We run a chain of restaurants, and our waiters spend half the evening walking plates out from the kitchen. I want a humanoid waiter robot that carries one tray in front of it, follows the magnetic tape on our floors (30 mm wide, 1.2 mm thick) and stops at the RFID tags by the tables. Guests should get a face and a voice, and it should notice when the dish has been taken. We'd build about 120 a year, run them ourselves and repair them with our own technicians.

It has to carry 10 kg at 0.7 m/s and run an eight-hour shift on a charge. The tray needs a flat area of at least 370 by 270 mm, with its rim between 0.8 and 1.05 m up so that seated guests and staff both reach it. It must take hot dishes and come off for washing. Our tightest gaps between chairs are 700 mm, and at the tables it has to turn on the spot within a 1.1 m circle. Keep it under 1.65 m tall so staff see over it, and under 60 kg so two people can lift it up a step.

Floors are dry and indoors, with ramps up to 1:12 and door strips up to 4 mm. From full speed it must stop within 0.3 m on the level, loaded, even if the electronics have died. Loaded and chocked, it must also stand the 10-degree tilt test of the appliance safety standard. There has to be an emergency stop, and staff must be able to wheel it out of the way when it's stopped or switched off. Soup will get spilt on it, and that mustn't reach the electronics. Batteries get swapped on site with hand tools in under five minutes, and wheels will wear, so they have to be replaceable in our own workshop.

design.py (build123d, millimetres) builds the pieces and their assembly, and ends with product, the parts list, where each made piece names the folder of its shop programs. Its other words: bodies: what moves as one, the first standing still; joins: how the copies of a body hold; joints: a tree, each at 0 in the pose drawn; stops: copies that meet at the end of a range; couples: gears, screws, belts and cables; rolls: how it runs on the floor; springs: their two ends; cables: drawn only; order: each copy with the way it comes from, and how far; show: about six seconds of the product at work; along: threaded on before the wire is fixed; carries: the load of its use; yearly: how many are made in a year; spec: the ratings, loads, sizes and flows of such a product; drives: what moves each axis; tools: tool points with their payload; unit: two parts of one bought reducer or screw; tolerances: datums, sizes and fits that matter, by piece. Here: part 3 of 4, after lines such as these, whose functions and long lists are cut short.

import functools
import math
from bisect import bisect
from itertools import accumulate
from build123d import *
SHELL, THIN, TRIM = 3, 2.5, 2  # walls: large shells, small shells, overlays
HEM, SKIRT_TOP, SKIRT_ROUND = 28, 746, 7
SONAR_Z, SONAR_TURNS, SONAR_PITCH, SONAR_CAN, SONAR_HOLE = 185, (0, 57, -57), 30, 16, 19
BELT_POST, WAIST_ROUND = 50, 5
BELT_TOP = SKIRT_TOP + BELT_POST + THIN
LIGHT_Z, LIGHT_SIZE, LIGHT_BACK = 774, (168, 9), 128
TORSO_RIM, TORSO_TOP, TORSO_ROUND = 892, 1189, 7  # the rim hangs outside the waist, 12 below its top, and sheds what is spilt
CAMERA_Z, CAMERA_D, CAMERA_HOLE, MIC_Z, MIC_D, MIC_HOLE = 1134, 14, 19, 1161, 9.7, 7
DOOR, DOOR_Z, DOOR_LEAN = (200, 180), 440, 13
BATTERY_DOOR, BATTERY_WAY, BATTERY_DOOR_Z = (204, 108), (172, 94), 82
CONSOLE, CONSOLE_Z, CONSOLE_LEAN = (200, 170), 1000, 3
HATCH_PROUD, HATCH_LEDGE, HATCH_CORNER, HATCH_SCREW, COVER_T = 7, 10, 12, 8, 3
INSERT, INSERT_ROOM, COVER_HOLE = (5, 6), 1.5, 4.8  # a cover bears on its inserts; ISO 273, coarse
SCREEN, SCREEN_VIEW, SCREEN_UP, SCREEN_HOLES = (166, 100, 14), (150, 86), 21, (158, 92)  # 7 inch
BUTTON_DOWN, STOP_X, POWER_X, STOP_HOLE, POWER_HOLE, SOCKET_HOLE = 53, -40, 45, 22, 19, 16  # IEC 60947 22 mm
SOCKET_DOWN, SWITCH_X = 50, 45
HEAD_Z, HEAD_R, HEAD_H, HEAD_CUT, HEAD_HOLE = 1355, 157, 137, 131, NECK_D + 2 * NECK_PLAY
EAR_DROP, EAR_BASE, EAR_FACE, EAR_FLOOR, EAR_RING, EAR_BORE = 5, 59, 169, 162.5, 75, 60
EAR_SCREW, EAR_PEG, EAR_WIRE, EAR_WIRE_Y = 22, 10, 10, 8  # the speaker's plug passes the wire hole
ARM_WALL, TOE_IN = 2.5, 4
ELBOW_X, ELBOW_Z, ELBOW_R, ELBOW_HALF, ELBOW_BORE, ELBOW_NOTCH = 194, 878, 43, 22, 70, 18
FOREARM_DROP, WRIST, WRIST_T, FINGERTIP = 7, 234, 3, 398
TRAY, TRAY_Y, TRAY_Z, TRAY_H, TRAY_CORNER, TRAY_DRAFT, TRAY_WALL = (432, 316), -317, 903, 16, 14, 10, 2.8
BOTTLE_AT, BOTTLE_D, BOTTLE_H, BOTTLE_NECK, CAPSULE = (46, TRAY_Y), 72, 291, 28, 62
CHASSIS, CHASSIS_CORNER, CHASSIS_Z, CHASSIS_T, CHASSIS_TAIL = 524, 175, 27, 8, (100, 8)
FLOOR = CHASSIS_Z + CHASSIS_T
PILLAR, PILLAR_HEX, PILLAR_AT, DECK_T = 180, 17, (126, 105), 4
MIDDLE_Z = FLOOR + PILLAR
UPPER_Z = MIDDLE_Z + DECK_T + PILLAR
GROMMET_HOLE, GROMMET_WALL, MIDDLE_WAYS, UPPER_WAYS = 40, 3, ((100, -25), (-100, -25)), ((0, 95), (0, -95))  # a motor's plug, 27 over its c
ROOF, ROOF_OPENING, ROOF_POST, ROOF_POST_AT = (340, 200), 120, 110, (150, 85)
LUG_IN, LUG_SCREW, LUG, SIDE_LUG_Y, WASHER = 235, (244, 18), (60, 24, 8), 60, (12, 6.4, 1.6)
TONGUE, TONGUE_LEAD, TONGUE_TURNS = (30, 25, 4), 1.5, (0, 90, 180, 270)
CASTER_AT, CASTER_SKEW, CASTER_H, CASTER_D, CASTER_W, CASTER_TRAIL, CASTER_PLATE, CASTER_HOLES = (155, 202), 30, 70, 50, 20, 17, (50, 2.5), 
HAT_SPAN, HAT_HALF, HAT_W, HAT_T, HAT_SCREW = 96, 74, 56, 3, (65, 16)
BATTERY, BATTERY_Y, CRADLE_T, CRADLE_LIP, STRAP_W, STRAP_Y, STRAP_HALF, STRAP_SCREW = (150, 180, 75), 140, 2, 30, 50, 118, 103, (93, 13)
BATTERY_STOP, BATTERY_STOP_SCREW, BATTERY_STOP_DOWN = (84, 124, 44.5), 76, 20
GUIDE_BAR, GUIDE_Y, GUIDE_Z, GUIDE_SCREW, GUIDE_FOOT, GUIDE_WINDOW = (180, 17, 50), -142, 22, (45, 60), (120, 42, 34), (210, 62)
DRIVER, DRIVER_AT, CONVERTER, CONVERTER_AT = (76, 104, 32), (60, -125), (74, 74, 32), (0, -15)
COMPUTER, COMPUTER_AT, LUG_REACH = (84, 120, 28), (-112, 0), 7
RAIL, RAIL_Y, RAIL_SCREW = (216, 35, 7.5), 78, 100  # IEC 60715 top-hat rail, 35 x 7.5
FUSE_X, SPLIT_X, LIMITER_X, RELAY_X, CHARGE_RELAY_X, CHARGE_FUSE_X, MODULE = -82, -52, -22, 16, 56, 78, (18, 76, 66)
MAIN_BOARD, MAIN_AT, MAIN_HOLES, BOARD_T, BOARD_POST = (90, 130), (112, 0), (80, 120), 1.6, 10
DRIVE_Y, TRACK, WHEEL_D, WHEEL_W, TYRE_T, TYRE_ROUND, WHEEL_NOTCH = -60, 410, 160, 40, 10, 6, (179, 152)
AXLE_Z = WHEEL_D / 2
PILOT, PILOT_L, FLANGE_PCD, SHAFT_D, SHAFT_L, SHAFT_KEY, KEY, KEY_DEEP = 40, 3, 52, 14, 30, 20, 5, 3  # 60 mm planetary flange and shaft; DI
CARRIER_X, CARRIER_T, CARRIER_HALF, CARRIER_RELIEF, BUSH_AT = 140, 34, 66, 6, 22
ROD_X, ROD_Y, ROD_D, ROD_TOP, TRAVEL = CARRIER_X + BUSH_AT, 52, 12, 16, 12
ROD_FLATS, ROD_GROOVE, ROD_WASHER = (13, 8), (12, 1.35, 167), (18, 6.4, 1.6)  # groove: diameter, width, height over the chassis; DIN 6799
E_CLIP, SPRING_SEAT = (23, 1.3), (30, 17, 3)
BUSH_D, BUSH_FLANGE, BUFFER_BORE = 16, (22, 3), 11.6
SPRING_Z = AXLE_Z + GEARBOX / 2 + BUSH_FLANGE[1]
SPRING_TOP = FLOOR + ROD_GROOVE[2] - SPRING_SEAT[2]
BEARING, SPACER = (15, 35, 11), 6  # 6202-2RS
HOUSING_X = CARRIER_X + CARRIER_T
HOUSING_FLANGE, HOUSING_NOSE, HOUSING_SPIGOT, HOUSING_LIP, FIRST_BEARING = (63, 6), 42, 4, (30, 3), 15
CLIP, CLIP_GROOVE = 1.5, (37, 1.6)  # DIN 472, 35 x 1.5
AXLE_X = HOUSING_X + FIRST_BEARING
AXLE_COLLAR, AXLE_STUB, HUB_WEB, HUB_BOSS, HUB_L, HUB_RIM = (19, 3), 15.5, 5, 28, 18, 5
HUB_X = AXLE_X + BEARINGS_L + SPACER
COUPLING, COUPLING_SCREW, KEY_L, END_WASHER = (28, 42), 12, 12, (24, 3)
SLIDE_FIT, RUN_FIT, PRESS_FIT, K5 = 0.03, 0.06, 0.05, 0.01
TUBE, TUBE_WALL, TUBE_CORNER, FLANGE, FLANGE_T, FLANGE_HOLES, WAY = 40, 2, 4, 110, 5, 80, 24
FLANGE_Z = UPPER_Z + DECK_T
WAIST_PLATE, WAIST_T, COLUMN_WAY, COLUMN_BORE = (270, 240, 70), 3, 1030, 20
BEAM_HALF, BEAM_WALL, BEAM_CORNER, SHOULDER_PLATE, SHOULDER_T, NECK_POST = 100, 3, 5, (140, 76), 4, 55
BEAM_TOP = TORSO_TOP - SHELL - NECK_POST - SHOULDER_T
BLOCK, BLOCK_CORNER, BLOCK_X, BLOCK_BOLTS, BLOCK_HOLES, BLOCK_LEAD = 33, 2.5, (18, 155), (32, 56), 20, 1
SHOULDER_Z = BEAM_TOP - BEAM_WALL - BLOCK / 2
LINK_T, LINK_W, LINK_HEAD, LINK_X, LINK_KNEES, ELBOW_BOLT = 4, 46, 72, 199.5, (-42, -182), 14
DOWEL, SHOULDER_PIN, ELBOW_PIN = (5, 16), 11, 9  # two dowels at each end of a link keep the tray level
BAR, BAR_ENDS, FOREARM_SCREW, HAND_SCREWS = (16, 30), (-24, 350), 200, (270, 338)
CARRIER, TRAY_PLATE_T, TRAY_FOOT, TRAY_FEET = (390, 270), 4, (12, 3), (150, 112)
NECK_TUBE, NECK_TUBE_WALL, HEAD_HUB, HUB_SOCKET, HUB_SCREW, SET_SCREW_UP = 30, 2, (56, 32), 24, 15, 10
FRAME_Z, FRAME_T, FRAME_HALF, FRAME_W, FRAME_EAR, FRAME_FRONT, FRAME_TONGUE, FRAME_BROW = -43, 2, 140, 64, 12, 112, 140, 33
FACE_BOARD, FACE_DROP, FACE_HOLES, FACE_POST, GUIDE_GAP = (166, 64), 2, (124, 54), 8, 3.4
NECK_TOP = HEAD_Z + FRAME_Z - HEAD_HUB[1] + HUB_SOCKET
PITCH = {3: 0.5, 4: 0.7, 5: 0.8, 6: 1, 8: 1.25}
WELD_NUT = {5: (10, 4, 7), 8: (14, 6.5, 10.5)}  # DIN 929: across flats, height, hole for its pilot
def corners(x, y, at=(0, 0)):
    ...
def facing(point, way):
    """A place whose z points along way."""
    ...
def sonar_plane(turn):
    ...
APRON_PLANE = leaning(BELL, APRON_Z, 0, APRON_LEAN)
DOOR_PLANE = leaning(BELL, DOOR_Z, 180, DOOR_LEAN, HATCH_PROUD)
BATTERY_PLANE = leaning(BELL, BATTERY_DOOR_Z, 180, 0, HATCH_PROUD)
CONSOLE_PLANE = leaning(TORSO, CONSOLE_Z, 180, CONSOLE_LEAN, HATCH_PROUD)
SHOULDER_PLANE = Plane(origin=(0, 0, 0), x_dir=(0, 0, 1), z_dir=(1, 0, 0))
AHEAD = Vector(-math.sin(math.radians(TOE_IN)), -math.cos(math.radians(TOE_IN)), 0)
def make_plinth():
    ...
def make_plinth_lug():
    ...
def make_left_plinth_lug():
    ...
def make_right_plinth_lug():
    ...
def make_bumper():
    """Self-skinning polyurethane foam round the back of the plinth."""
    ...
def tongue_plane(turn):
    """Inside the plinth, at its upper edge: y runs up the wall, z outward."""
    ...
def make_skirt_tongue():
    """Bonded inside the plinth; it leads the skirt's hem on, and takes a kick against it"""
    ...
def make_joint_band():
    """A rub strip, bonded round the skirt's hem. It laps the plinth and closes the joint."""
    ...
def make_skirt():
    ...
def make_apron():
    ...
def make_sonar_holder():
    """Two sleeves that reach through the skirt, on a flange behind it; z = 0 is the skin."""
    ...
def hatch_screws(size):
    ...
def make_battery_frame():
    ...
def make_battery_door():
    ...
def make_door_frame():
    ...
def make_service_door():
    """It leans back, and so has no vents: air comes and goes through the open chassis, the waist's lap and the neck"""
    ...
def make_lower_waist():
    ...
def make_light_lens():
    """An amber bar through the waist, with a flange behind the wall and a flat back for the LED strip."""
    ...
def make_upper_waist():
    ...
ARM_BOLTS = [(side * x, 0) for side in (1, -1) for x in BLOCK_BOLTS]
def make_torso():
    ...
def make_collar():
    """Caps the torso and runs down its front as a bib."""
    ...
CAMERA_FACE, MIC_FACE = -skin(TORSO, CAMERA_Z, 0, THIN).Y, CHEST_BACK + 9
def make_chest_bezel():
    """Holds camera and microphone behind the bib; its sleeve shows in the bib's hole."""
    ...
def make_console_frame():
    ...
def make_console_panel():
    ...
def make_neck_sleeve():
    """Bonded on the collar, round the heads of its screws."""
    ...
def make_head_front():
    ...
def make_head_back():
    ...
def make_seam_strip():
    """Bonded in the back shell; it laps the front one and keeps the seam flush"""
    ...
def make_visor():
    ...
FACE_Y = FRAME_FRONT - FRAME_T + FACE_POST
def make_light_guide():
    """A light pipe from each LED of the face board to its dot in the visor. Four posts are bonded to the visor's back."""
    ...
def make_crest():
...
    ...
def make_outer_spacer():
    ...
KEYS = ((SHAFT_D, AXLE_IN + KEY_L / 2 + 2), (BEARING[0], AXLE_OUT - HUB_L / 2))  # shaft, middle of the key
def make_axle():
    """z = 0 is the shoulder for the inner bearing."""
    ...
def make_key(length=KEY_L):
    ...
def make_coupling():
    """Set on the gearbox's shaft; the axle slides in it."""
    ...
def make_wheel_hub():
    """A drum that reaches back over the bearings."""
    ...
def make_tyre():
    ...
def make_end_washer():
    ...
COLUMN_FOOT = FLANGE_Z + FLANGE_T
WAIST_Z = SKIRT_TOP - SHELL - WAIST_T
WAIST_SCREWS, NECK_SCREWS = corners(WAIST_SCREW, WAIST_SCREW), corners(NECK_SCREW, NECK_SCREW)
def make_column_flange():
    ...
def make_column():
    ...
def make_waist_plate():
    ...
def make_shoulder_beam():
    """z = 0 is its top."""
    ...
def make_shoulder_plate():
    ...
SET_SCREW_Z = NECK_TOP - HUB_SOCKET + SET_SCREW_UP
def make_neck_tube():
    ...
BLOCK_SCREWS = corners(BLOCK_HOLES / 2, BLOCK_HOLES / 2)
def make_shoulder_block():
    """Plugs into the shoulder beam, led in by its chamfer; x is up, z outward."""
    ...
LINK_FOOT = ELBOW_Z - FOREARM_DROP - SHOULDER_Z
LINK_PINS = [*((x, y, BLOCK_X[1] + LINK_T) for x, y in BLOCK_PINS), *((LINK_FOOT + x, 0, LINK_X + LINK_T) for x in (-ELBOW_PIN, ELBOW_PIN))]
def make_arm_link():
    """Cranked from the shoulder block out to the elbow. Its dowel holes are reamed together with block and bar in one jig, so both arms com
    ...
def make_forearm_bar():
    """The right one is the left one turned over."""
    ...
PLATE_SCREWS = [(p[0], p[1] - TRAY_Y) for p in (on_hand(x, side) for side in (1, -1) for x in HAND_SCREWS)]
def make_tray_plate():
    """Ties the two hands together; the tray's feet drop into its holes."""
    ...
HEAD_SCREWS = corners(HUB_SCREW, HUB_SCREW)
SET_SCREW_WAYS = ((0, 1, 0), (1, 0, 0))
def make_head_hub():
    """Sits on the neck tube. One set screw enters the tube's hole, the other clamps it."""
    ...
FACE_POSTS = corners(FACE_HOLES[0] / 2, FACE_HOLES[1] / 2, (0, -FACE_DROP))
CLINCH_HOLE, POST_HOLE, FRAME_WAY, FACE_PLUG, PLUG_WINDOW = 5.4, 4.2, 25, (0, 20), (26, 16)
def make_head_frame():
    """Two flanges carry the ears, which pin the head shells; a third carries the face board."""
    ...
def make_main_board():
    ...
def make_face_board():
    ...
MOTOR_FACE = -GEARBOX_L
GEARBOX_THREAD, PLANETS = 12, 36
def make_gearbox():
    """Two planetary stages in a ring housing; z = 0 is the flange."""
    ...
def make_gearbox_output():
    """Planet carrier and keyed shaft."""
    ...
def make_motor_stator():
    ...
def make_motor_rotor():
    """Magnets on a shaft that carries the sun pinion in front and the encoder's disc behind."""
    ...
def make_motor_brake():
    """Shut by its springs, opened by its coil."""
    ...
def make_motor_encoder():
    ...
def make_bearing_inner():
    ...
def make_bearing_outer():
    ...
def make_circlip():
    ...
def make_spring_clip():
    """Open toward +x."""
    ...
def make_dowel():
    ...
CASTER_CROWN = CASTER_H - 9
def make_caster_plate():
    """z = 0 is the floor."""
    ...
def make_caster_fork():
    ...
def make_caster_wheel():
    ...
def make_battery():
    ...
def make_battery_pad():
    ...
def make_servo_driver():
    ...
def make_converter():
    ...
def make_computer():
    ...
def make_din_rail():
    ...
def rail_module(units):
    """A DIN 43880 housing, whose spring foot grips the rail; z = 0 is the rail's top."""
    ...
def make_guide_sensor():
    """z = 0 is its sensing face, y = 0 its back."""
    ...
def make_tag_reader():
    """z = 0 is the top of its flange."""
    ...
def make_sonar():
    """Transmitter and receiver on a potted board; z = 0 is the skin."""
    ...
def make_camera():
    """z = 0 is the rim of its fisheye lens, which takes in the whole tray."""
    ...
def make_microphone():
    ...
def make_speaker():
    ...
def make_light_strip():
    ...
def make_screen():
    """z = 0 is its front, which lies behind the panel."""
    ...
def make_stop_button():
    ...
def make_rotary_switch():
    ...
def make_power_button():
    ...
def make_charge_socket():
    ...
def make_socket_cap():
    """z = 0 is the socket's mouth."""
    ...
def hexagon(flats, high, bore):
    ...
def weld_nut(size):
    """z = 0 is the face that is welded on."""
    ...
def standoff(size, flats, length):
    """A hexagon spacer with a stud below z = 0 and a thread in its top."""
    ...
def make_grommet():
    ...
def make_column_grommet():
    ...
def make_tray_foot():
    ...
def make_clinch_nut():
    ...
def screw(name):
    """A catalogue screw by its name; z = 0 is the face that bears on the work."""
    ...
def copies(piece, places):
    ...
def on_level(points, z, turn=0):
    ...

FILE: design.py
def within(frames, *places):
    """Each place in each frame."""
    return [frame * place for frame in frames for place in places]


SIDES = (Location(), Rot(0, 0, 180))  # left, right
AXLE_SIDES = within([Pos(0, DRIVE_Y)], *SIDES)
DRIVES = within(AXLE_SIDES, Plane(origin=(0, 0, AXLE_Z), x_dir=(0, 1, 0), z_dir=(1, 0, 0)).location)
GEARBOXES = within(DRIVES, Pos(0, 0, CARRIER_X))
AXLES = within(DRIVES, Pos(0, 0, AXLE_X))
COUPLINGS = within(AXLES, Pos(0, 0, -AXLE_COLLAR[1] - COUPLING[1]))
BEARINGS = within(AXLES, Location(), Pos(0, 0, BEARING[2] + SPACER))
HEAD = Pos(0, 0, HEAD_Z)
EARS = within([HEAD * side for side in SIDES], EAR_PLANE.location)
EAR_SCREWS = [(-EAR_SCREW, 0), (EAR_SCREW, 0)]
FACE = HEAD * Plane.XZ.location
SHOULDERS = within([Pos(0, 0, SHOULDER_Z) * side for side in SIDES], SHOULDER_PLANE.location)
ELBOWS = within(SIDES, facing((ELBOW_X + ELBOW_HALF, 0, ELBOW_Z), (1, 0, 0)))
FOREARMS = [Plane(origin=(s * ELBOW_X, 0, ELBOW_Z - FOREARM_DROP), x_dir=(s * AHEAD.X, AHEAD.Y, 0), z_dir=(0, 0, 1)).location for s in (1, -1)]
SONARS = [sonar_plane(turn).location for turn in SONAR_TURNS]
DOOR_AT, CONSOLE_AT, BATTERY_DOOR_AT = DOOR_PLANE.location, CONSOLE_PLANE.location, BATTERY_PLANE.location
HATCH_SCREWS = [at * Pos(p) for at, size in ((DOOR_AT, DOOR), (CONSOLE_AT, CONSOLE), (BATTERY_DOOR_AT, BATTERY_DOOR)) for p in hatch_screws(size)]
SOCKET_AT, STOP_AT, POWER_AT = DOOR_AT * Pos(0, -SOCKET_DOWN), CONSOLE_AT * Pos(STOP_X, -BUTTON_DOWN), CONSOLE_AT * Pos(POWER_X, -BUTTON_DOWN)
SWITCH_AT, RELEASE_AT = SOCKET_AT * Pos(SWITCH_X, 0), SOCKET_AT * Pos(-SWITCH_X, 0)
BATTERY_STOP_AT = BATTERY_DOOR_AT * Pos(0, -BATTERY_STOP_DOWN) * Rot(180, 0, 0)
GUIDE_AT = Pos(0, GUIDE_FACE) * Rot(0, 0, 180)
LENS_Y, ROOF_Z = -CAMERA_FACE - 2, FLANGE_Z + ROOF_POST
MIDDLE_TOP, BOARD_Z, PLATE_Z = MIDDLE_Z + DECK_T, FLANGE_Z + BOARD_POST, TRAY_Z - TRAY_PLATE_T
RAIL_TOP, COLLAR_TOP, BOTTLE_Z = MIDDLE_TOP + RAIL[2], TORSO_TOP + THIN, TRAY_Z + TRAY_WALL
TRAY_AT = Pos(0, TRAY_Y)
LIGHT_AT = Plane.XZ.offset(LIGHT_BACK).location * Pos(0, LIGHT_Z)
SET_SCREWS = [facing(Vector(way) * reach + Vector(0, 0, SET_SCREW_Z), way) for way, reach in zip(SET_SCREW_WAYS, (NECK_TUBE / 2 + 9, NECK_TUBE / 2 + 12))]
# The main board's keyed plugs, in its own coordinates. No two have the same series and number of pins, so each lead fits one place only.
PLUG_H = 7
PLUGS = {"stop": (-37, 44), "start": (-37, 31), "face": (-37, 14), "mirror": (-37, -4), "light": (-37, -19), "computer": (-37, -36),
         "supply": (37, 42), "relay": (37, 24), "drivers": (37, 6), "floor": (37, -14), "sonar": (37, -36)}

if __name__ == "__main__":
    assembly = Compound(children=[
        Pos(0, 0, CHASSIS_Z) * make_chassis(),  # Chassis-1
        *copies(make_caster_bridge(), within(BRIDGES, Pos(0, 0, FLOOR))),  # Caster bridge
        *copies(weld_nut(5), within(BRIDGES, *on_level(CASTER_SCREWS, CASTER_H + HAT_T))),  # Caster nut
        *copies(make_caster_plate(), BRIDGES),  # Caster plate
        *copies(make_caster_fork(), on_level(CASTERS, 0)),  # Caster fork
        *copies(make_caster_wheel(), within(on_level(CASTERS, CASTER_D / 2), Pos(0, CASTER_TRAIL) * Rot(0, 90, 0))),  # Caster wheel
        *copies(screw("ISO7380 M5x10"), within(BRIDGES, *on_level(CASTER_SCREWS, CASTER_H - CASTER_PLATE[1], 180))),  # Caster screw
        *copies(screw("ISO7380 M6x10"), on_level(HAT_SCREWS, FLOOR + HAT_T)),  # Bridge screw
        *copies(make_caster_weight(), within(BRIDGES[2:], Pos(0, 0, CASTER_H + HAT_T))),  # Caster weight
        *copies(screw("ISO7380 M6x10"), within(BRIDGES[2:], *on_level(WEIGHT_SCREWS, CASTER_H, 180))),  # Weight screw
        GUIDE_AT * Pos(0, 0, FLOOR) * make_guide_bracket(),  # Guide bracket-1
        GUIDE_AT * Pos(0, 0, GUIDE_Z) * make_guide_sensor(),  # Magnetic guide sensor-1
        *copies(screw("ISO7380 M4x8"), [facing((x, GUIDE_FACE - CRADLE_T, GUIDE_SCREW[1]), (0, -1, 0)) for x in (-GUIDE_SCREW[0], GUIDE_SCREW[0])]),  # Sensor screw
        *copies(screw("ISO7380 M4x8"), on_level(GUIDE_FOOT_SCREWS, FLOOR + CRADLE_T) + on_level(READER_PLATE_SCREWS, FLOOR + COVER_T)),  # Sensor screw
        Pos(0, 0, FLOOR) * make_reader_plate(),  # Reader plate-1
        Pos(0, 0, FLOOR) * make_tag_reader(),  # Tag reader-1
        *copies(screw("ISO7380 M4x12"), on_level(READER_SCREWS, FLOOR + COVER_T)),  # Reader screw
        *copies(hexagon(7, 5, 4), on_level(READER_SCREWS, FLOOR - 3, 180)),  # Reader nut
        Pos(0, BATTERY_Y, FLOOR) * make_battery_cradle(),  # Battery cradle-1
        Pos(0, BATTERY_Y, FLOOR + CRADLE_T) * make_battery(),  # Battery-1
        Pos(0, STRAP_Y, FLOOR + CRADLE_T) * make_battery_strap(),  # Battery strap-1
        *copies(make_battery_pad(), [Pos(0, STRAP_Y, FLOOR + CRADLE_T + STRAP_HIGH), BATTERY_STOP_AT * Pos(0, 0, BATTERY_STOP[2] + CRADLE_T) * Rot(180, 0, 0)]),  # Battery pad
        BATTERY_STOP_AT * make_battery_stop(),  # Battery stop-1
        *copies(screw("ISO7380 M4x8"), within([BATTERY_STOP_AT], *on_level(BATTERY_STOP_SCREWS, -COVER_T, 180))),  # Battery stop screw
        *copies(screw("ISO7380 M6x10"), on_level(STRAP_SCREWS, FLOOR + 2 * CRADLE_T)),  # Strap screw

        *copies(make_drive_carrier(), GEARBOXES),  # Drive carrier
        *copies(make_guide_bush(), within(AXLE_SIDES, *on_level([(ROD_X, -ROD_Y), (ROD_X, ROD_Y)], SPRING_Z - BUSH_FLANGE[1]))),  # Guide bush
        *copies(make_gearbox(), GEARBOXES),  # Gearbox housing
        *copies(make_gearbox_output(), GEARBOXES),  # Gearbox output
        *copies(make_motor_stator(), GEARBOXES),  # Motor stator
        *copies(make_motor_rotor(), GEARBOXES),  # Motor rotor
        *copies(make_motor_brake(), GEARBOXES),  # Motor brake
        *copies(make_motor_encoder(), GEARBOXES),  # Motor encoder
        *copies(make_bearing_housing(), within(DRIVES, Pos(0, 0, HOUSING_X))),  # Bearing housing
        *copies(screw("ISO4762 M5x50"), within(DRIVES, *on_level(GEARBOX_SCREWS, HOUSING_X + HOUSING_FLANGE[1]))),  # Gearbox screw
        *copies(make_bearing_inner(), BEARINGS),  # Bearing inner ring
        *copies(make_bearing_outer(), BEARINGS),  # Bearing outer ring
        *copies(make_inner_spacer(), within(BEARINGS, Pos(0, 0, BEARING[2]))),  # Inner spacer
        *copies(make_outer_spacer(), within(AXLES, Pos(0, 0, BEARING[2]))),  # Outer spacer
        *copies(make_circlip(), within(AXLES, Pos(0, 0, -CLIP_GROOVE[1]))),  # Circlip
        *copies(make_axle(), AXLES),  # Axle
        *copies(make_key(), within(AXLES, *[Pos(d / 2 - KEY_DEEP, 0, z) for d, z in KEYS])),  # Key
        *copies(make_coupling(), COUPLINGS),  # Coupling
        *copies(screw("ISO4026 M5x6"), within(COUPLINGS, facing((0, (SHAFT_D - SLIDE_FIT) / 2 + 6, COUPLING_SCREW), (0, 1, 0)))),  # Coupling set screw
        *copies(make_wheel_hub(), within(DRIVES, Pos(0, 0, HUB_X))),  # Wheel hub
        *copies(make_tyre(), within(DRIVES, Pos(0, 0, TRACK / 2))),  # Tyre
        *copies(make_end_washer(), within(DRIVES, Pos(0, 0, HUB_X + HUB_L))),  # End washer
        *copies(screw("ISO4762 M5x16"), within(DRIVES, Pos(0, 0, HUB_X + HUB_L + END_WASHER[1]))),  # Wheel screw with thread lock
        *copies(make_buffer(), on_level(RODS, FLOOR)),  # Buffer
        *copies(make_guide_rod(), on_level(RODS, FLOOR)),  # Guide rod
        *copies(make_spring(), on_level(RODS, SPRING_Z)),  # Suspension spring
        *copies(tube(*SPRING_SEAT), on_level(RODS, SPRING_TOP)),  # Spring seat
        *copies(make_spring_clip(), on_level(RODS, FLOOR + ROD_GROOVE[2])),  # Spring clip
        *copies(tube(*ROD_WASHER), on_level(RODS, CHASSIS_Z, 180)),  # Rod washer
        *copies(screw("ISO7380 M6x16"), on_level(RODS, CHASSIS_Z - ROD_WASHER[2], 180) + on_level(RODS, MIDDLE_TOP)),  # Rod screw

        *copies(make_pillar(), on_level(PILLARS, FLOOR) + on_level(PILLARS, MIDDLE_TOP)),  # Pillar
        *copies(screw("ISO7380 M8x20"), on_level(PILLARS, CHASSIS_Z, 180) + on_level(PILLARS, FLANGE_Z)),  # Pillar screw
        *copies(screw("ROD M8x30"), on_level(PILLARS, MIDDLE_Z + DECK_T / 2 + 15)),  # Pillar stud
        Pos(0, 0, MIDDLE_Z) * make_middle_deck(),  # Middle deck-1
        Pos(0, 0, UPPER_Z) * make_upper_deck(),  # Upper deck-1
        *copies(make_grommet(), on_level(MIDDLE_WAYS, MIDDLE_Z) + on_level(UPPER_WAYS, UPPER_Z)),  # Grommet
        *copies(make_servo_driver(), on_level(DRIVERS, MIDDLE_TOP)),  # Servo driver
        Pos(*CONVERTER_AT, MIDDLE_TOP) * make_converter(),  # Converter-1
        Pos(0, RAIL_Y, MIDDLE_TOP) * make_din_rail(),  # DIN rail-1
        Pos(FUSE_X, RAIL_Y, RAIL_TOP) * rail_module(1),  # Fuse holder-1
        Pos(SPLIT_X, RAIL_Y, RAIL_TOP) * rail_module(2),  # Distribution block-1
        Pos(LIMITER_X, RAIL_Y, RAIL_TOP) * rail_module(1),  # Inrush limiter-1
        Pos(RELAY_X, RAIL_Y, RAIL_TOP) * rail_module(3),  # Drive relay-1
        Pos(CHARGE_RELAY_X, RAIL_Y, RAIL_TOP) * rail_module(1),  # Charge relay-1
        Pos(CHARGE_FUSE_X, RAIL_Y, RAIL_TOP) * rail_module(1),  # Charge fuse holder-1
        Pos(*COMPUTER_AT, FLANGE_Z) * make_computer(),  # Computer-1
        *copies(screw("ISO7380 M4x6"), on_level(MIDDLE_LUGS, MIDDLE_TOP + 2) + on_level(RAIL_SCREWS, MIDDLE_TOP + 1) + on_level(COMPUTER_LUGS, FLANGE_Z + 2)),  # Deck screw
        *copies(standoff(3, 5.5, BOARD_POST), on_level(BOARD_POSTS, FLANGE_Z)),  # Board post
        Pos(*MAIN_AT, BOARD_Z) * make_main_board(),  # Main board-1
        *copies(screw("ISO7380 M3x6"), on_level(BOARD_POSTS, BOARD_Z + BOARD_T) + within([FACE], *on_level(FACE_POSTS, FACE_Y + BOARD_T))),  # Board screw
        *copies(standoff(4, 7, ROOF_POST), on_level(ROOF_POSTS, FLANGE_Z)),  # Drip cover post
        Pos(0, 0, ROOF_Z) * make_drip_cover(),  # Drip cover-1
        *copies(screw("ISO7380 M4x8"), on_level(ROOF_POSTS, ROOF_Z + COVER_T)),  # Drip cover screw

        Pos(0, 0, FLANGE_Z) * make_column_flange(),  # Column flange-1
        Pos(0, 0, COLUMN_FOOT) * make_column(),  # Column-1
        Pos(0, 0, WAIST_Z) * make_waist_plate(),  # Waist plate-1
        Pos(0, 0, BEAM_TOP) * make_shoulder_beam(),  # Shoulder beam-1
        Pos(0, 0, BEAM_TOP) * make_shoulder_plate(),  # Shoulder plate-1
        Pos(0, 0, BEAM_TOP) * make_neck_tube(),  # Neck tube-1
        *copies(weld_nut(5), on_level(WAIST_SCREWS, WAIST_Z, 180)),  # Waist nut
        facing((0, TUBE_WALL - TUBE / 2, COLUMN_WAY), (0, -1, 0)) * make_column_grommet(),  # Column grommet-1
        *copies(screw("ISO7380 M8x16"), on_level(FLANGE_BOLTS, COLUMN_FOOT)),  # Column bolt
        *copies(weld_nut(8), on_level(FLANGE_BOLTS, UPPER_Z, 180)),  # Column nut

        make_plinth(),  # Plinth-1
        Rot(0, 0, -90) * make_plinth_lug(),  # Plinth lug-1
        make_left_plinth_lug(),  # Left plinth lug-1
        make_right_plinth_lug(),  # Right plinth lug-1
        *copies(make_skirt_tongue(), [tongue_plane(turn).location for turn in TONGUE_TURNS]),  # Skirt tongue
        *copies(tube(*WASHER), on_level(LUG_SCREWS, FLOOR + LUG[2])),  # Plinth washer
        *copies(screw("ISO7380 M6x16"), on_level(LUG_SCREWS, FLOOR + LUG[2] + WASHER[2])),  # Plinth screw
        make_bumper(),  # Rear bumper-1
        BATTERY_DOOR_AT * make_battery_frame(),  # Battery frame-1
        BATTERY_DOOR_AT * make_battery_door(),  # Battery door-1

        make_skirt(),  # Skirt-1
        make_joint_band(),  # Joint band-1
        make_apron(),  # Apron-1
        *copies(make_sonar_holder(), SONARS),  # Sonar holder
        *copies(make_sonar(), SONARS),  # Ultrasonic sensor
        DOOR_AT * make_door_frame(),  # Door frame-1
        DOOR_AT * make_service_door(),  # Service door-1
        SOCKET_AT * Pos(0, 0, COVER_T) * make_charge_socket(),  # Charge socket-1
        SOCKET_AT * Rot(180, 0, 0) * hexagon(19, 3, SOCKET_HOLE),  # Socket nut-1
        SOCKET_AT * Pos(0, 0, COVER_T + 7) * make_socket_cap(),  # Socket cap-1
        SWITCH_AT * Pos(0, 0, COVER_T) * make_rotary_switch(),  # Main switch-1
        RELEASE_AT * Pos(0, 0, COVER_T) * make_rotary_switch(),  # Brake release switch-1
        *copies(hexagon(27, 5, STOP_HOLE), within([SWITCH_AT, RELEASE_AT], Rot(180, 0, 0))),  # Switch nut
        *copies(tube(INSERT[0], 4, INSERT[1]).transformed(offset=(0, 0, -INSERT[1])), HATCH_SCREWS),  # Insert
        *copies(screw("ISO7380 M4x8"), within(HATCH_SCREWS, Pos(0, 0, COVER_T))),  # Cover screw
        *copies(standoff(5, 10, BELT_POST), on_level(WAIST_SCREWS, SKIRT_TOP)),  # Waist post
        make_lower_waist(),  # Lower waist-1
        make_light_lens(),  # Light lens-1
        LIGHT_AT * make_light_strip(),  # LED strip-1
        make_upper_waist(),  # Upper waist-1
        *copies(screw("ISO7380 M5x12"), on_level(WAIST_SCREWS, BELT_TOP + THIN)),  # Waist screw

        *copies(standoff(4, 7, NECK_POST), on_level(NECK_SCREWS, BEAM_TOP + SHOULDER_T)),  # Neck post
        make_torso(),  # Torso-1
        CONSOLE_AT * make_console_frame(),  # Console frame-1
        CONSOLE_AT * make_console_panel(),  # Console panel-1
        CONSOLE_AT * Pos(0, SCREEN_UP) * make_screen(),  # Touch screen-1
        *copies(screw("ISO7380 M3x8"), within([CONSOLE_AT], *on_level(corners(SCREEN_HOLES[0] / 2, SCREEN_HOLES[1] / 2, (0, SCREEN_UP)), COVER_T))),  # Screen screw
        STOP_AT * Pos(0, 0, COVER_T) * make_stop_button(),  # Emergency stop button-1
        STOP_AT * Rot(180, 0, 0) * hexagon(27, 5, STOP_HOLE),  # Stop nut-1
        POWER_AT * Pos(0, 0, COVER_T) * make_power_button(),  # Start button-1
        POWER_AT * Rot(180, 0, 0) * hexagon(22, 3, POWER_HOLE),  # Start nut-1
        make_collar(),  # Collar-1
        make_chest_bezel(),  # Chest bezel-1
        facing((0, LENS_Y, CAMERA_Z), (0, -1, 0)) * make_camera(),  # Camera-1
        facing((0, -MIC_FACE, MIC_Z), (0, -1, 0)) * make_microphone(),  # Microphone-1
        *copies(screw("ISO7380 M4x12"), on_level(NECK_SCREWS, COLLAR_TOP)),  # Collar screw
        Pos(0, 0, COLLAR_TOP) * make_neck_sleeve(),  # Neck sleeve-1

        *copies(make_shoulder_block(), SHOULDERS),  # Shoulder block
        *copies(screw("ISO7380 M8x20"), on_level(ARM_BOLTS, BEAM_TOP + SHOULDER_T)),  # Shoulder bolt
        *copies(make_arm_link(), SHOULDERS),  # Arm link
        *copies(screw("ISO7380 M6x16"), within(SHOULDERS, *on_level(BLOCK_SCREWS, BLOCK_X[1] + LINK_T))),  # Link screw
        *copies(make_dowel(), within(SHOULDERS, *[Pos(x, y, z - DOWEL[1]) for x, y, z in LINK_PINS])),  # Arm dowel
        *copies(make_upper_arm_inner(), SHOULDERS),  # Upper arm inner shell
        *copies(make_upper_arm_outer(), SHOULDERS),  # Upper arm outer shell
        *copies(screw("TAPPING 2.9x13"), within(SHOULDERS, *[Pos(x, y, z - ARM_WALL) * Rot(180, 0, 0) for x, y, z, _ in screw_seats()])),  # Shell screw
        *copies(make_shoulder_sleeve(), SHOULDERS),  # Shoulder sleeve
        *copies(make_forearm_bar(), [FOREARMS[0], FOREARMS[1] * Rot(180, 0, 0)]),  # Forearm bar
        *copies(screw("ISO7380 M8x16"), within(SHOULDERS, *on_level([(LINK_FOOT, -ELBOW_BOLT), (LINK_FOOT, ELBOW_BOLT)], LINK_X + LINK_T))),  # Elbow bolt
        Pos(ELBOW_X, 0, ELBOW_Z) * make_left_forearm(),  # Left forearm-1
        Pos(-ELBOW_X, 0, ELBOW_Z) * make_right_forearm(),  # Right forearm-1
        *copies(screw("ISO7380 M4x8"), within(FOREARMS, *on_level([(FOREARM_SCREW, 0)], -BAR[1] / 2 - THIN, 180))),  # Forearm screw
        *copies(make_elbow_ring(), ELBOWS),  # Elbow ring
        *copies(make_elbow_cap(), ELBOWS),  # Elbow cap
        *copies(make_wrist_ring(), FOREARMS),  # Wrist ring
        *copies(make_hand(), FOREARMS),  # Hand
        TRAY_AT * Pos(0, 0, PLATE_Z) * make_tray_plate(),  # Tray plate-1
        *copies(screw("ISO10642 M4x25"), within([TRAY_AT], *on_level(PLATE_SCREWS, TRAY_Z))),  # Hand screw
        TRAY_AT * Pos(0, 0, TRAY_Z) * make_tray(),  # Tray-1
        *copies(make_tray_foot(), within([TRAY_AT], *on_level(corners(*TRAY_FEET), TRAY_Z))),  # Tray foot
        Pos(*BOTTLE_AT, BOTTLE_Z) * make_wine_bottle(),  # Wine bottle-1
        Pos(*BOTTLE_AT, BOTTLE_Z + BOTTLE_H) * make_bottle_capsule(),  # Bottle capsule-1

        Pos(0, 0, NECK_TOP - HUB_SOCKET) * make_head_hub(),  # Head hub-1
        *copies(screw("ISO4026 M6x12"), SET_SCREWS),  # Neck set screw
        HEAD * make_head_frame(),  # Head frame-1
        *copies(screw("ISO7380 M4x8"), on_level(HEAD_SCREWS, HEAD_Z + FRAME_Z + FRAME_T)),  # Head frame screw
        *copies(make_clinch_nut(), within(EARS, *on_level(EAR_SCREWS, FRAME_HALF - FRAME_T, 180)) + within([BATTERY_STOP_AT], *on_level(BATTERY_STOP_SCREWS, CRADLE_T))),  # Clinch nut
        *copies(tube(POST_HOLE, 3, FACE_POST), within([FACE], *on_level(FACE_POSTS, FRAME_FRONT - FRAME_T))),  # Face post
        FACE * Pos(0, -FACE_DROP, FACE_Y) * make_face_board(),  # Face board-1
        HEAD * make_head_front(),  # Head front shell-1
        HEAD * make_head_back(),  # Head back shell-1
        HEAD * make_seam_strip(),  # Seam strip-1
        HEAD * make_visor(),  # Visor-1
        HEAD * make_light_guide(),  # Light guide-1
        HEAD * make_crest(),  # Crest-1
        *copies(make_ear_pod(), EARS),  # Ear pod
        *copies(make_ear_arch(), EARS),  # Ear arch
        *copies(make_speaker(), [ear * Pos(0, 0, EAR_FLOOR) * side for ear, side in zip(EARS, SIDES)]),  # Speaker
        *copies(screw("ISO7380 M4x30"), within(EARS, *on_level(EAR_SCREWS, EAR_FLOOR))),  # Ear screw
        *copies(make_ear_ring(), within(EARS, Pos(0, 0, EAR_FACE))),  # Ear ring
        *copies(make_ear_cap(), within(EARS, Pos(0, 0, EAR_FACE))),  # Ear cap
    ])


# ---------------------------------------------------------------- Pieces

WHITE, GREY, YELLOW, DARK, BLACK_STEEL = "#f4f4f2 paint", "#8b8b88 paint", "#f3b92e paint", "#666664 paint", "black paint"
MADE = {
    ("ABS", WHITE): ("Skirt", "Torso", "Collar", "Head front shell", "Head back shell", "Service door", "Console panel", "Upper arm inner shell", "Upper arm outer shell"),
    ("ABS", GREY): ("Plinth", "Battery door", "Lower waist", "Upper waist"),
    ("ABS", YELLOW): ("Apron", "Joint band"),
    ("ABS", "black plastic"): ("Reader plate", "Drip cover"),
    ("ABS", DARK): ("Neck sleeve",),
    ("PC", "#efe6c6 plastic"): ("Tray",),
    ("PC", "#0c0c0c plastic"): ("Visor",),
    ("foam", "#8b8b88 plastic"): ("Rear bumper",),
    ("PA12", WHITE): ("Door frame", "Console frame", "Crest", "Ear pod", "Ear cap", "Shoulder sleeve", "Left forearm", "Right forearm", "Elbow cap", "Hand"),
    ("PA12", YELLOW): ("Ear arch", "Ear ring", "Elbow ring", "Wrist ring"),
    ("PA12", GREY): ("Battery frame",),
    ("PA12", "black plastic"): ("Plinth lug", "Left plinth lug", "Right plinth lug", "Skirt tongue", "Sonar holder", "Chest bezel"),
    ("PA12", "white plastic"): ("Seam strip",),
    ("resin", "#ffbe2e plastic"): ("Light lens", "Light guide"),
    ("mild steel S235", BLACK_STEEL): ("Chassis", "Column flange", "Column", "Waist plate", "Shoulder beam", "Shoulder plate", "Neck tube"),
    ("mild steel S235", "zinc steel"): ("Caster bridge", "Caster weight", "Battery cradle", "Battery strap", "Battery stop", "Upper deck", "End washer"),
    ("structural steel S355", "zinc steel"): ("Arm link",),
    ("free-cutting steel 11SMnPb30", "zinc steel"): ("Pillar",),
    ("steel C45", "blackened steel"): ("Axle", "Coupling", "Inner spacer", "Outer spacer"),
    ("alloy steel 42CrMo4", "steel"): ("Guide rod",),
    ("aluminium 5052-H32", "aluminium"): ("Middle deck", "Guide bracket", "Head frame"),
    ("aluminium 6061-T6", "#3c3c3c aluminium"): ("Tray plate",),
    ("aluminium 6061-T6", "aluminium"): ("Drive carrier", "Bearing housing", "Wheel hub", "Shoulder block", "Forearm bar", "Head hub"),
    ("phosphor bronze", "bronze"): ("Guide bush",),
    ("spring steel", "steel"): ("Suspension spring",),
    ("rubber NR", "black rubber"): ("Tyre", "Buffer"),
    ("FR4", "green plastic"): ("Main board",),
    ("FR4", "black plastic"): ("Face board",),
}
# Screws that clamp metal to metal get medium thread lock. Those in covers and boards get none, because it cracks their plastics.
STANDARD = {
    "ISO7380 M3x6": ("Board screw",), "ISO7380 M3x8": ("Screen screw",),
    "ISO7380 M4x6": ("Deck screw",), "ISO7380 M4x8": ("Sensor screw", "Cover screw", "Forearm screw", "Head frame screw", "Battery stop screw", "Drip cover screw"),
    "ISO7380 M4x12": ("Collar screw", "Reader screw"), "ISO10511 M4": ("Reader nut",), "ISO7380 M4x30": ("Ear screw",),
    "ISO7380 M5x10": ("Caster screw",), "ISO7380 M5x12": ("Waist screw",), "ISO4762 M5x16": ("Wheel screw with thread lock",), "ISO4762 M5x50": ("Gearbox screw",),
    "ISO7380 M6x10": ("Bridge screw", "Strap screw", "Weight screw"), "ISO7380 M6x16": ("Rod screw", "Link screw", "Plinth screw"), "ISO7089 M6": ("Plinth washer",),
    "ISO7380 M8x20": ("Pillar screw", "Shoulder bolt"), "ISO7380 M8x16": ("Column bolt", "Elbow bolt"), "ROD M8x30": ("Pillar stud",),
    "ISO10642 M4x25": ("Hand screw",), "ISO4026 M6x12": ("Neck set screw",), "ISO4026 M5x6": ("Coupling set screw",), "TAPPING 2.9x13": ("Shell screw",), "INSERT M4x6": ("Insert",),
    "CLINCH M4": ("Clinch nut",), "STANDOFF M3x8": ("Face post",), "FOOT 12x3": ("Tray foot",), "BEARING 6202": ("Bearing inner ring", "Bearing outer ring"),
    "ISO7089 M16": ("Spring seat",), "DIN6799 12": ("Spring clip",), "ISO2338 5x16": ("Arm dowel",),
}


def thread(male, d, start, end, pitch=None):
    return {"male": male, "d": d, "pitch": pitch or PITCH[d], "from": list(start), "to": list(end)}


def along_z(male, d, z0, z1, pitch=None, at=(0, 0)):
    return thread(male, d, (*at, z0), (*at, z1), pitch)


def unit(name, finish, grams, *threads, **more):
    return {"bought": name, "finish": finish, "grams": grams, **({"threads": list(threads)} if threads else {}), **more}


def post(size, length, grams):
    return unit(f"hexagon standoff M{size} x {length}, male-female", "brass", grams, along_z(True, size, 0, -2 * size), along_z(False, size, length, length - 2.5 * size), material="brass")


GEARMOTOR = "planetary gearbox 30:1 with brushless servo motor 24 V 60 W, spring-applied brake 0.1 N m and encoder"  # 3,000 rpm, Hall sensors, 1,000 lines
CASTER = "swivel castor 50 mm, polyurethane wheel, ball races, 40 kg"
BOUGHT = {
    "Gearbox housing": unit(GEARMOTOR, "aluminium", 620, *[along_z(False, 5, 0, -GEARBOX_THREAD, at=p) for p in GEARBOX_SCREWS], material="steel"),
    "Gearbox output": unit(GEARMOTOR, "steel", 230, material="steel"),
    "Motor stator": unit(GEARMOTOR, "black paint", 480, material="steel"),
    "Motor rotor": unit(GEARMOTOR, "steel", 170, material="steel"),
    "Motor brake": unit(GEARMOTOR, "zinc steel", 110, material="steel"),
    "Motor encoder": unit(GEARMOTOR, "black plastic", 25),
    "Caster plate": unit(CASTER, "zinc steel", 90, material="steel"),
    "Caster fork": unit(CASTER, "zinc steel", 60, material="steel"),
    "Caster wheel": unit(CASTER, "grey plastic", 50),
    "Key": unit("parallel key DIN 6885 A 5 x 5 x 12", "steel", 2, material="steel"),
    "Circlip": unit("internal circlip DIN 472 35 x 1.5", "blackened steel", 4, material="spring steel", flexible=True),
    "Battery": unit("lithium-ion battery 24 V 25 Ah with protection board (BMS) and thermistor", "#1e6fd0 plastic", 3600),
    "Battery pad": unit("self-adhesive EPDM foam tape 40 x 6, 120 long", "black rubber", 4, material="foam"),
    "Servo driver": unit("brushless servo driver 24 V 10 A, CAN, with a hard-wired enable input", "black paint", 280),
    "Converter": unit("DC-DC converter 24 V to 12 V 5 A", "aluminium", 260),
    "Computer": unit("fanless Android computer 12 V 10 W with Wi-Fi and audio amplifier", "dark grey paint", 320),
    "DIN rail": unit("top-hat rail 35 x 7.5, 216 long", "zinc steel", 75, material="steel"),
    "Fuse holder": unit("rail fuse holder with 20 A fuse, 10 x 38", "light grey plastic", 60),
    "Distribution block": unit("two-pole rail distribution block 40 A", "light grey plastic", 110),
    "Main switch": unit("rotary main switch 22 mm, 24 V 25 A DC", "black plastic", 60, along_z(True, STOP_HOLE, 0, -14, 1.5)),
    "Inrush limiter": unit("rail inrush current limiter, NTC 1 ohm, 20 A", "light grey plastic", 50),
    "Drive relay": unit("rail contactor, two poles 24 V 25 A DC and a mirror contact, coil 12 V 2 W", "grey plastic", 240),
    "Charge relay": unit("rail relay, two changeover contacts 30 V 8 A DC, coil 24 V 0.5 W with diode", "grey plastic", 60),
    "Charge fuse holder": unit("rail fuse holder with 6 A fuse, 10 x 38", "light grey plastic", 60),
    "Brake release switch": unit("selector switch 22 mm, two changeover contacts, 24 V 6 A DC", "black plastic", 45, along_z(True, STOP_HOLE, 0, -14, 1.5)),
    "Socket cap": unit("rubber dust cap for a GX16 socket", "black rubber", 2, material="rubber"),
    "Rod washer": unit("large washer DIN 9021 M6", "zinc steel", 3, material="steel"),
    "Magnetic guide sensor": unit("16-point magnetic tape sensor 12 V, RS-485", "black paint", 240,
                                  *[thread(False, 4, (x, 0, GUIDE_SCREW[1] - GUIDE_Z), (x, -10, GUIDE_SCREW[1] - GUIDE_Z)) for x in (-GUIDE_SCREW[0], GUIDE_SCREW[0])]),
    "Tag reader": unit("RFID floor tag reader 12 V, RS-485", "black plastic", 90),
    "Ultrasonic sensor": unit("ultrasonic ranger 12 V, two 16 mm transducers, RS-485", "black plastic", 20),
    "Camera": unit("USB camera 5 V, 14 mm barrel, 180 degree fisheye lens", "black plastic", 15),
    "Microphone": unit("electret microphone capsule 9.7 mm", "grey plastic", 1),
    "Speaker": unit("speaker 28 mm 8 ohm 2 W, with JST PH socket", "black plastic", 7),
    "LED strip": unit("amber LED strip 12 V 1 W", "white plastic", 4),
    "Touch screen": unit("7 inch touch screen 12 V 4 W", "#101820 plastic", 290,
                         *[along_z(False, 3, 0, -8, at=p) for p in corners(SCREEN_HOLES[0] / 2, SCREEN_HOLES[1] / 2)]),
    "Emergency stop button": unit("emergency stop button 22 mm, three break contacts, 24 V 3 A", "red plastic", 60, along_z(True, STOP_HOLE, 0, -14, 1.5)),
    **dict.fromkeys(("Stop nut", "Switch nut"), unit("panel nut M22 x 1.5", "black plastic", 3, along_z(False, STOP_HOLE, 0, 5, 1.5))),
    "Start button": unit("lit push button 19 mm, 12 V", "stainless steel", 20, along_z(True, POWER_HOLE, 0, -14, 1)),
    "Start nut": unit("panel nut M19 x 1", "stainless steel", 4, along_z(False, POWER_HOLE, 0, 3, 1)),
    "Charge socket": unit("keyed charging socket GX16, 3 poles, 7 A", "chrome", 12, along_z(True, SOCKET_HOLE, 0, -14, 1)),
    "Socket nut": unit("panel nut M16 x 1", "chrome", 3, along_z(False, SOCKET_HOLE, 0, 3, 1)),
    "Board post": post(3, BOARD_POST, 2), "Waist post": post(5, BELT_POST, 34), "Neck post": post(4, NECK_POST, 19), "Drip cover post": post(4, ROOF_POST, 38),
    **{name: unit(f"hexagon weld nut DIN 929 M{size}", "zinc steel", grams, along_z(False, size, WELD_NUT[size][1], -0.8), material="steel")
       for name, size, grams in (("Caster nut", 5, 2), ("Waist nut", 5, 2), ("Column nut", 8, 5))},
    "Column grommet": unit("cable grommet for a 24 mm hole in a 2 mm wall", "black rubber", 2, material="rubber"),
    "Grommet": unit("cable grommet for a 40 mm hole in 4 mm plate", "black rubber", 5, material="rubber"),
    "Wine bottle": unit("bottle of white wine 0.75 l", "#cfdf7a glass", 1200, material="glass", prop=True),
    "Bottle capsule": unit("bottle of white wine 0.75 l", "black plastic", 3, prop=True),
}


def of(name, *numbers):
    return [f"{name}-{n}" for n in numbers]


def first(name, count, start=1):
    return of(name, *range(start, start + count))


def pair(name, side, each=1):
    """The copies of a piece on the left (0) or right (1) side."""
    return first(name, each, side * each + 1)


def joined(how, a, b):
    """Each of a with its fellow in b, or with the one copy there."""
    return [[x, b[k * len(b) // len(a)], how] for k, x in enumerate(a)]


def both(name):
    return first(name, 2)


RAIL_MODULES = ["Fuse holder-1", "Distribution block-1", "Inrush limiter-1", "Drive relay-1", "Charge relay-1", "Charge fuse holder-1"]
JOINS = [
    # MIG fillet welds, in a jig
    *joined("weld", ["Column flange-1", "Waist plate-1", "Shoulder beam-1"], ["Column-1"]),
    *joined("weld", ["Shoulder beam-1", "Neck tube-1"], ["Shoulder plate-1"]),
    # Projection welds
    *joined("weld", first("Caster nut", 16), first("Caster bridge", 4)),
    *joined("weld", first("Waist nut", 4) + first("Column nut", 4), ["Waist plate-1", "Upper deck-1"]),
    *joined("press", first("Guide bush", 4), both("Drive carrier")),
    *joined("press", first("Bearing inner ring", 4), both("Axle")),
    *joined("press", first("Insert", 12), ["Door frame-1", "Console frame-1", "Battery frame-1"]),  # knurled, and melted in
    *joined("press", first("Clinch nut", 4) + first("Face post", 4), ["Head frame-1"]),
    *joined("press", of("Clinch nut", 5, 6), ["Battery stop-1"]), ["Socket cap-1", "Charge socket-1", "press"],
    *joined("press", first("Arm dowel", 8), ["Shoulder block-1", "Forearm bar-1", "Shoulder block-2", "Forearm bar-2"]),
    *joined("snap", first("Spring clip", 4), first("Guide rod", 4)),
    *joined("snap", both("Circlip"), both("Bearing housing")),
    *joined("snap", first("Grommet", 4), ["Middle deck-1", "Upper deck-1"]),
    ["Column grommet-1", "Column-1", "snap"],
    *joined("snap", both("Ear cap") + both("Elbow cap"), both("Ear ring") + both("Elbow ring")),
    *joined("snap", RAIL_MODULES, ["DIN rail-1"]),
    # Methacrylate adhesive; tyres and bumper are bonded with contact cement; feet, pads and LED strip are self-adhesive
    *joined("glue", both("Tyre"), both("Wheel hub")),
    *joined("glue", ["Plinth lug-1", "Left plinth lug-1", "Right plinth lug-1", *first("Skirt tongue", 4), "Rear bumper-1", "Battery frame-1"], ["Plinth-1"]),
    *joined("glue", ["Joint band-1", "Apron-1", "Door frame-1", *first("Sonar holder", 3)], ["Skirt-1"]),
    *joined("glue", first("Ultrasonic sensor", 3), first("Sonar holder", 3)),
    *joined("glue", ["Lower waist-1", "LED strip-1"], ["Light lens-1"]),
    *joined("glue", ["Collar-1", "Camera-1", "Microphone-1"], ["Chest bezel-1"]),
    ["Console frame-1", "Torso-1", "glue"], ["Neck sleeve-1", "Collar-1", "glue"], ["Light guide-1", "Visor-1", "glue"],
    *joined("glue", ["Visor-1", "Crest-1"], ["Head front shell-1"]), ["Seam strip-1", "Head back shell-1", "glue"],
    *[join for name in ("Ear arch", "Ear ring", "Speaker") for join in joined("glue", both(name), both("Ear pod"))],
    *joined("glue", both("Elbow ring"), ["Left forearm-1", "Right forearm-1"]),
    *joined("glue", first("Tray foot", 4), ["Tray-1"]), *joined("glue", both("Battery pad"), ["Battery strap-1", "Battery stop-1"]),
    ["Tray-1", "Tray plate-1", "rests"],
]

# ---------------------------------------------------------------- Motion

HANDS = ("left", "right")
CASTER_NAMES = [f"{row} {hand} caster" for row in ("front", "rear") for hand in HANDS[::-1]]
GEARMOTOR_PARTS = ("Gearbox housing", "Gearbox output", "Motor stator", "Motor rotor", "Motor brake", "Motor encoder")
BODIES = {"frame": ["Chassis-1"], "bottle": ["Wine bottle-1", "Bottle capsule-1"]}
JOINTS = [{"name": "take bottle", "type": "slide", "on": "frame", "moves": "bottle", "at": [*BOTTLE_AT, BOTTLE_Z], "axis": [0, 0, 1], "range": [0, 150], "loose": True}]
for k, hand in enumerate(HANDS):
    way = 1 - 2 * k
    BODIES[f"{hand} drive"] = [name for piece, each in (("Drive carrier", 1), ("Guide bush", 2), ("Gearbox housing", 1), ("Motor stator", 1), ("Motor brake", 1), ("Motor encoder", 1),
                                                        ("Bearing housing", 1), ("Gearbox screw", 4), ("Bearing outer ring", 2), ("Outer spacer", 1), ("Circlip", 1))
                               for name in pair(piece, k, each)]
    BODIES[f"{hand} wheel"] = [name for piece, each in (("Gearbox output", 1), ("Coupling", 1), ("Coupling set screw", 1), ("Axle", 1), ("Key", 2), ("Bearing inner ring", 2), ("Inner spacer", 2),
                                                        ("Wheel hub", 1), ("Tyre", 1), ("End washer", 1), ("Wheel screw with thread lock", 1))
                               for name in pair(piece, k, each)]
    BODIES[f"{hand} rotor"] = pair("Motor rotor", k)
    JOINTS += [{"name": f"{hand} suspension", "type": "slide", "on": "frame", "moves": f"{hand} drive", "at": [way * ROD_X, DRIVE_Y, AXLE_Z], "axis": [0, 0, 1], "range": [-TRAVEL, TRAVEL]},
               {"name": f"{hand} wheel", "type": "hinge", "on": f"{hand} drive", "moves": f"{hand} wheel", "at": [way * TRACK / 2, DRIVE_Y, AXLE_Z], "axis": [1, 0, 0]},
               {"name": f"{hand} rotor", "type": "hinge", "on": f"{hand} drive", "moves": f"{hand} rotor", "at": [way * (CARRIER_X + MOTOR_FACE), DRIVE_Y, AXLE_Z], "axis": [1, 0, 0]}]
for k, (name, (x, y)) in enumerate(zip(CASTER_NAMES, CASTERS), 1):
    BODIES[f"{name} fork"], BODIES[f"{name} wheel"] = of("Caster fork", k), of("Caster wheel", k)
    JOINTS += [{"name": f"{name} swivel", "type": "hinge", "on": "frame", "moves": f"{name} fork", "at": [x, y, CASTER_CROWN], "axis": [0, 0, 1]},
               {"name": f"{name} wheel", "type": "hinge", "on": f"{name} fork", "moves": f"{name} wheel", "at": [x, y + CASTER_TRAIL, CASTER_D / 2], "axis": [1, 0, 0]}]


def turn(degrees, swivels):
    """Both wheels, run against each other, with the casters swung to follow."""
    return {"left wheel": degrees, "right wheel": -degrees, **{f"{name} swivel": angle for name, angle in zip(CASTER_NAMES, swivels)}}


SPIN_SWIVELS = [math.degrees(math.atan2(DRIVE_Y - y, -x)) for x, y in CASTERS]

# ---------------------------------------------------------------- Order of assembly

ABOVE, BELOW, FRONT, BACK = (0, 0, 1), (0, 0, -1), (0, -1, 0), (0, 1, 0)


def put(names, way=None, travel=60):
    return {"put": [names] if isinstance(names, str) else names, **({"from": list(way), "travel": travel} if way is not None else {})}


def group(name, *steps):
    return {"group": name, "steps": list(steps)}


def caster_screw_steps(k):
    """Each screw comes up beside the wheel, and then in over it."""
    return [{"put": [name], "path": [[0, 0, -12], list((BRIDGES[k - 1] * Pos(p)).position - BRIDGES[k - 1].position), [0, 0, -60]]}
            for name, p in zip(pair("Caster screw", k - 1, 4), CASTER_SCREWS)]


def weight_steps(k):
    """Casters 3 and 4 are the rear ones. The screws go in before the caster covers them."""
    return [put(f"Caster weight-{k - 2}", ABOVE, 30), put(pair("Weight screw", k - 3, 2), BELOW, 30)] if k > 2 else []


def drive_steps(k):
    hand, out, inward, ahead = HANDS[k], (1 - 2 * k, 0, 0), (2 * k - 1, 0, 0), (0, 1 - 2 * k, 0)
    rings = [[f"Bearing inner ring-{n}", f"Bearing outer ring-{n}"] for n in (2 * k + 1, 2 * k + 2)]
    return [
        group(f"{hand} axle box", put(pair("Bearing housing", k)), put(rings[1], inward), put([f"Inner spacer-{2 * k + 1}", *pair("Outer spacer", k)], inward),
              put(rings[0], inward), put(pair("Circlip", k), inward), put(pair("Axle", k), inward, 90),
              {"put": [f"Key-{2 * k + 1}"], "path": [[4 * v for v in ahead], [30 * v for v in inward]]}),
        group(f"{hand} motor", put([name for part in GEARMOTOR_PARTS for name in pair(part, k)]), put(pair("Coupling", k), out, 35), put(pair("Coupling set screw", k), ABOVE, 30)),
        group(f"{hand} wheel", put(pair("Wheel hub", k)), put(pair("Tyre", k), out)),
        group(f"{hand} drive", put(pair("Drive carrier", k)), put(pair("Guide bush", k, 2), ABOVE, 70), put(f"@{hand} motor", inward, 55),
              put(f"@{hand} axle box", out, 40), put(pair("Gearbox screw", k, 4), out, 95), put(f"Inner spacer-{2 * k + 2}", out, 40), put(f"Key-{2 * k + 2}", ahead, 20),
              put(f"@{hand} wheel", out, 70), put(pair("End washer", k), out, 20), put(pair("Wheel screw with thread lock", k), out, 30))]


def rod_steps(k):
    """The spring is threaded on its rod and goes in with it. The screw below then holds it, so that the deck goes on unloaded."""
    return [group(f"rod {k}", put(f"Guide rod-{k}"), put(f"Spring clip-{k}", (-1, 0, 0), 25), put(f"Spring seat-{k}", BELOW, 180), put(f"Suspension spring-{k}", BELOW, 180)),
            put(f"@rod {k}", ABOVE, 140), put(f"Rod washer-{k}", BELOW, 20), put(f"Rod screw-{k}", BELOW, 35)]


def arm_steps(k):
    hand, out, inward = HANDS[k], (1 - 2 * k, 0, 0), (2 * k - 1, 0, 0)
    ahead = ((1 - 2 * k) * AHEAD.X, AHEAD.Y, 0)
    return [
        group(f"{hand} forearm", put(f"{hand.title()} forearm-1"), put(pair("Elbow ring", k), out, 20), put(pair("Forearm bar", k), ahead, 280),
              put(pair("Forearm screw", k), BELOW, 30)),
        group(f"{hand} arm", put(pair("Shoulder block", k)), put(pair("Arm link", k), out, 20), put(pair("Arm dowel", 2 * k, 2), out, 30), put(pair("Link screw", k, 4), out, 30),
              put(pair("Upper arm inner shell", k), inward, 200), put(pair("Upper arm outer shell", k), out), put(pair("Shell screw", k, 4), inward, 50),
              put(pair("Shoulder sleeve", k), inward, 140), put(f"@{hand} forearm", BELOW, 70), put(pair("Arm dowel", 2 * k + 1, 2), out, 45),
              put(pair("Elbow bolt", k, 2), out, 45), put(pair("Elbow cap", k), out, 20), put(pair("Wrist ring", k), ahead, 130), put(pair("Hand", k), ahead, 130))]


def ear_steps(k):
    hand, out = HANDS[k], (1 - 2 * k, 0, 0)
    return [group(f"{hand} ear", put(pair("Ear pod", k)), put(pair("Ear arch", k), out), put(pair("Speaker", k), out, 20), put(pair("Ear ring", k), out, 20)),
            put(f"@{hand} ear", out), put(pair("Ear screw", k, 2), out), put(pair("Ear cap", k), out, 20)]


# For service the column lifts off with skirt, torso, arms and head, after its four bolts and the plugs behind the service door.
# With the plinth off as well, a wheel comes off its axle by one screw.
DOOR_OUT, CONSOLE_OUT = DOOR_PLANE.z_dir, CONSOLE_PLANE.z_dir
ORDER = [
    put("Chassis-1"),
    *[step for k in range(1, 5) for step in (
        group(f"caster {k}", put(f"Caster bridge-{k}"), put(pair("Caster nut", k - 1, 4), ABOVE, 20), *weight_steps(k),
              put([f"Caster {part}-{k}" for part in ("plate", "fork", "wheel")], BELOW), *caster_screw_steps(k)),
        put(f"@caster {k}", ABOVE))],
    put(first("Bridge screw", 16), ABOVE),
    group("guide sensor", put("Guide bracket-1"), put("Magnetic guide sensor-1", BACK, 20), put(of("Sensor screw", 1, 2), FRONT, 30)),
    group("tag reader", put("Reader plate-1"), put("Tag reader-1", BELOW, 20), put(both("Reader screw"), ABOVE, 20), put(both("Reader nut"), BELOW, 20)),
    put("@guide sensor", ABOVE), put("@tag reader", ABOVE), put(first("Sensor screw", 6, 3), ABOVE),
    *drive_steps(0), *drive_steps(1),
    put(first("Buffer", 4), ABOVE), put("@left drive", ABOVE, 120), put("@right drive", ABOVE, 120),
    *[step for k in range(1, 5) for step in rod_steps(k)],
    put(first("Pillar", 4), ABOVE), put(first("Pillar screw", 4), BELOW, 35), put(first("Pillar stud", 4), ABOVE, 30),
    group("strap", put("Battery strap-1"), put("Battery pad-1", BELOW, 90)),
    put("Battery cradle-1", ABOVE, 190), put("@strap", ABOVE, 190), put(first("Strap screw", 4), ABOVE, 190),
    group("plinth", put("Plinth-1"), put("Plinth lug-1", BACK, 30), put("Left plinth lug-1", (-1, 0, 0), 30), put("Right plinth lug-1", (1, 0, 0), 30),
          *[put(f"Skirt tongue-{k}", -tongue_plane(angle).z_dir, 20) for k, angle in enumerate(TONGUE_TURNS, 1)],
          put("Rear bumper-1", ABOVE, 300), put("Battery frame-1", BACK), put(first("Insert", 4, 9), BACK, 40)),
    put("@plinth", ABOVE, 220),
    *[{"put": of(name, k), "path": [[0, 0, 120], [-x / 12, -y / 12, 160]]} for name in ("Plinth washer", "Plinth screw") for k, (x, y) in enumerate(LUG_SCREWS, 1)],
    group("power rail", put("DIN rail-1"), *[put(name, (1, 0, 0), 210) for name in RAIL_MODULES]),
    group("middle deck", put("Middle deck-1"), put(both("Grommet"), ABOVE, 20), put([*both("Servo driver"), "Converter-1"], ABOVE), put("@power rail", ABOVE), put(first("Deck screw", 8), ABOVE, 90)),
    put("@middle deck", ABOVE, 100), put(first("Rod screw", 4, 5), ABOVE, 30), put(first("Pillar", 4, 5), ABOVE, 90),
    group("column", put("Column-1"), put("Waist plate-1", BELOW, 350), put(first("Waist nut", 4), BELOW, 20), put("Column flange-1", BELOW, 20), put("Shoulder beam-1", ABOVE, 20),
          put("Shoulder plate-1", ABOVE, 20), put("Neck tube-1", ABOVE, 20), put("Column grommet-1", FRONT, 20)),
    group("upper deck", put("Upper deck-1"), put(first("Column nut", 4), BELOW, 20), put(of("Grommet", 3, 4), ABOVE, 20), put("Computer-1", ABOVE), put(of("Deck screw", 9, 10), ABOVE),
          put(first("Board post", 4), ABOVE), put("Main board-1", ABOVE), put(first("Board screw", 4), ABOVE)),
    put("@upper deck", ABOVE), put(first("Pillar screw", 4, 5), ABOVE),
    put(first("Drip cover post", 4), ABOVE), put("Drip cover-1", ABOVE, 20), put(first("Drip cover screw", 4), ABOVE, 20), put("@column", ABOVE, 130), put(first("Column bolt", 4), ABOVE, 130),
    *[group(f"sonar {k}", put(f"Sonar holder-{k}"), put(f"Ultrasonic sensor-{k}", -sonar_plane(angle).z_dir, 20)) for k, angle in enumerate(SONAR_TURNS, 1)],
    group("skirt", put("Skirt-1"), put("Joint band-1", ABOVE, 680), put("Apron-1", APRON_PLANE.z_dir), put("Door frame-1", DOOR_OUT), put(first("Insert", 4), DOOR_OUT, 20),
          *[put(f"@sonar {k}", -sonar_plane(angle).z_dir, 30) for k, angle in enumerate(SONAR_TURNS, 1)]),
    put("@skirt", ABOVE, 1250), put(first("Waist post", 4), ABOVE),
    group("lower waist", put("Lower waist-1"), put("Light lens-1", BACK, 40), put("LED strip-1", BACK, 20)),
    put("@lower waist", ABOVE, 580), put("Upper waist-1", ABOVE, 520), put(first("Waist screw", 4), ABOVE, 110), put(first("Neck post", 4), ABOVE),
    group("torso", put("Torso-1"), put("Console frame-1", CONSOLE_OUT), put(first("Insert", 4, 5), CONSOLE_OUT, 20)),
    put("@torso", ABOVE, 440),
    *arm_steps(0), *arm_steps(1),
    put("@left arm", (1, 0, 0), 170), put("@right arm", (-1, 0, 0), 170), put(first("Shoulder bolt", 4), ABOVE, 90),
    put("Tray plate-1", ABOVE, 30), put(first("Hand screw", 4), ABOVE, 40),
    group("collar", put("Collar-1"), put("Chest bezel-1", BACK, 45), put(["Camera-1", "Microphone-1"], BACK, 45), put("Neck sleeve-1", ABOVE)),
    put("@collar", ABOVE, 220), put(first("Collar screw", 4), ABOVE, 130),
    group("head frame", put("Head frame-1"), put(of("Clinch nut", 1, 2), (-1, 0, 0), 20), put(of("Clinch nut", 3, 4), (1, 0, 0), 20), put(first("Face post", 4), BACK, 20),
          put("Face board-1", FRONT, 20), put(first("Board screw", 4, 5), FRONT, 20), put("Head hub-1", BELOW, 20), put(first("Head frame screw", 4), ABOVE, 30)),
    put("@head frame", ABOVE), put("Neck set screw-1", BACK, 25), put("Neck set screw-2", (1, 0, 0), 25),
    group("face", put("Head front shell-1"), put("Visor-1", BACK, 170), put("Light guide-1", BACK, 170), put("Crest-1", ABOVE)),
    group("back of the head", put("Head back shell-1"), put("Seam strip-1", FRONT, 30)),
    put("@face", FRONT, 170), put("@back of the head", BACK, 170),
    *ear_steps(0), *ear_steps(1),
